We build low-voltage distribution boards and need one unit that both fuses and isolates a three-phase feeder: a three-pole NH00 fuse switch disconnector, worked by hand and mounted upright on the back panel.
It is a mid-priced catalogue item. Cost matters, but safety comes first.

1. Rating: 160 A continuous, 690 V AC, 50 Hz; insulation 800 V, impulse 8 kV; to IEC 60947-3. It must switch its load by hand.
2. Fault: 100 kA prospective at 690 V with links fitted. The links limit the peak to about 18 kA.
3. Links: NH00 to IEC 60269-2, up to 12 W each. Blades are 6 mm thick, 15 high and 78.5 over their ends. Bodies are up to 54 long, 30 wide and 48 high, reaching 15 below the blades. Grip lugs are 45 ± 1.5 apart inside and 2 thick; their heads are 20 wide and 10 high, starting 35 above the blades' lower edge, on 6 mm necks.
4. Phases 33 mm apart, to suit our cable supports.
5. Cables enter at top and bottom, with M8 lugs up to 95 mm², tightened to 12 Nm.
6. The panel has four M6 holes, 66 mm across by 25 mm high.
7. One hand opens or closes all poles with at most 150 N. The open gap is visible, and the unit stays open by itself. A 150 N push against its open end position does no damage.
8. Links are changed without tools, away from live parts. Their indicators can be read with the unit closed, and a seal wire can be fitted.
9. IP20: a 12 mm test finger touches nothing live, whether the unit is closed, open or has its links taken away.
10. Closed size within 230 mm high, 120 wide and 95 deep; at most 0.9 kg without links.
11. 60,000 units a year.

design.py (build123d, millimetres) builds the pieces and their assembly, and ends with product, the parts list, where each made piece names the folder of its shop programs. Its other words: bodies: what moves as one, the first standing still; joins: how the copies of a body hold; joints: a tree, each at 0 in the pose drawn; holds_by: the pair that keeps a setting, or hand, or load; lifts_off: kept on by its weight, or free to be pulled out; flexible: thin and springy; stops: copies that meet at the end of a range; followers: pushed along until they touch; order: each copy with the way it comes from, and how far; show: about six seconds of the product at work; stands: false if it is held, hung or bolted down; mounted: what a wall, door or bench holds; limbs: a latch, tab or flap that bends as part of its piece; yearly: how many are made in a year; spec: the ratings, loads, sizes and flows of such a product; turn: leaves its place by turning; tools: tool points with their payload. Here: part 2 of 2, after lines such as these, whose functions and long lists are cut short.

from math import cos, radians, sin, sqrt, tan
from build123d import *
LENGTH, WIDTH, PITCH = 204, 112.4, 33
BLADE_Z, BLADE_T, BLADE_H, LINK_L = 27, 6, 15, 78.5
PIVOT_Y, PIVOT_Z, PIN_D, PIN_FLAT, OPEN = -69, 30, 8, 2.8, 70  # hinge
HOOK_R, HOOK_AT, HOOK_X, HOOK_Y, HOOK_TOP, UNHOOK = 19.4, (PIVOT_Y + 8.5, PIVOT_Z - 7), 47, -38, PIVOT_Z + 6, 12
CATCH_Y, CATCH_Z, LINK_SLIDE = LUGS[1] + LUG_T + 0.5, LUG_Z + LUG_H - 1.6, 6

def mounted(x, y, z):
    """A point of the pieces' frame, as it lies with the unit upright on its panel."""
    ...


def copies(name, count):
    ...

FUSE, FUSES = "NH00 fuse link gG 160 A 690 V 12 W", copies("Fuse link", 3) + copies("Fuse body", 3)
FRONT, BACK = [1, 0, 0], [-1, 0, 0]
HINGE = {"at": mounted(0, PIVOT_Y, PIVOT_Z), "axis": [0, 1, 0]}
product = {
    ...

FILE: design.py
    "order": [
        {"put": ["Base-1"]},
        *[step for k in range(1, 7) for step in (
            {"group": f"contact {k}", "steps": [
                {"put": [f"Terminal bar-{k}"]},
                {"put": [f"Contact-{k}"], "from": FRONT, "travel": 10},
                {"put": [f"Jaw spring-{k}"], "from": [0, 0, -1 if k <= 3 else 1], "travel": 15},
                {"put": [f"Press nut-{k}"], "from": BACK, "travel": 10}]},
            {"put": [f"@contact {k}"], "from": FRONT, "travel": 45})],
        {"put": copies("Contact screw", 6), "from": FRONT, "travel": 50},
        {"put": copies("Terminal washer", 6), "from": FRONT, "travel": 40},
        {"put": copies("Terminal bolt", 6), "from": FRONT, "travel": 50},
        {"group": "arc hoods", "steps": [
            {"put": ["Upper contact cover-1"]},
            {"put": copies("Arc plate", 9), "from": [0, 0, 1], "travel": 70}]},
        {"put": ["@arc hoods"], "from": FRONT, "travel": 50},
        {"put": ["Lower contact cover-1"], "from": FRONT, "travel": 50},
        {"group": "fuse carrier", "steps": [
            {"put": ["Switching cover-1"]},
            {"put": ["Window-1"], "from": FRONT, "travel": 25},
            {"put": FUSES, "path": [[0, 0, LINK_SLIDE], [-60, 0, 0]]}]},
        {"put": ["@fuse carrier"], "turn": {**HINGE, "angle": OPEN}, "path": [[0, 0, UNHOOK], [80, 0, 0]]},
    ],
    "show": [{"move": {"switch": OPEN}, "seconds": 2}, {"move": {"switch": OPEN}, "seconds": 2}, {"move": {"switch": 0}, "seconds": 2}],
    "stands": False,
    "mounted": ["Base-1"],
    "spec": {
        "size": [84, WIDTH, LENGTH], "grams": 1310,  # with three links of 170 g
        "volts": 690, "amps": 160, "hz": 50, "ka": 100, "bil_kv": 8, "watts_lost": 43, "cooling": "AN", "ip": 20,  # ka and watts hold with the links in
        "loads": [{"joint": "switch", "newtons": 150}],
        # The jaws take an NH00 link as a plain base's do, but stand 67 apart and the terminals 124; the panel holes are 25 x 66
        "mates": [["Contact-1", "NH00 base", mounted(-PITCH, 0, BLADE_Z), [0, 0, 1]], ["Fuse link-1", "NH00 fuse"], ["Terminal bolt-1", "stud M8"], ["Base-1", "holes 25"]],
        "swap": {"pull": FRONT, "grip": "Switching cover-1", "release": "switch", "live": False, "tools": False},
    },
}
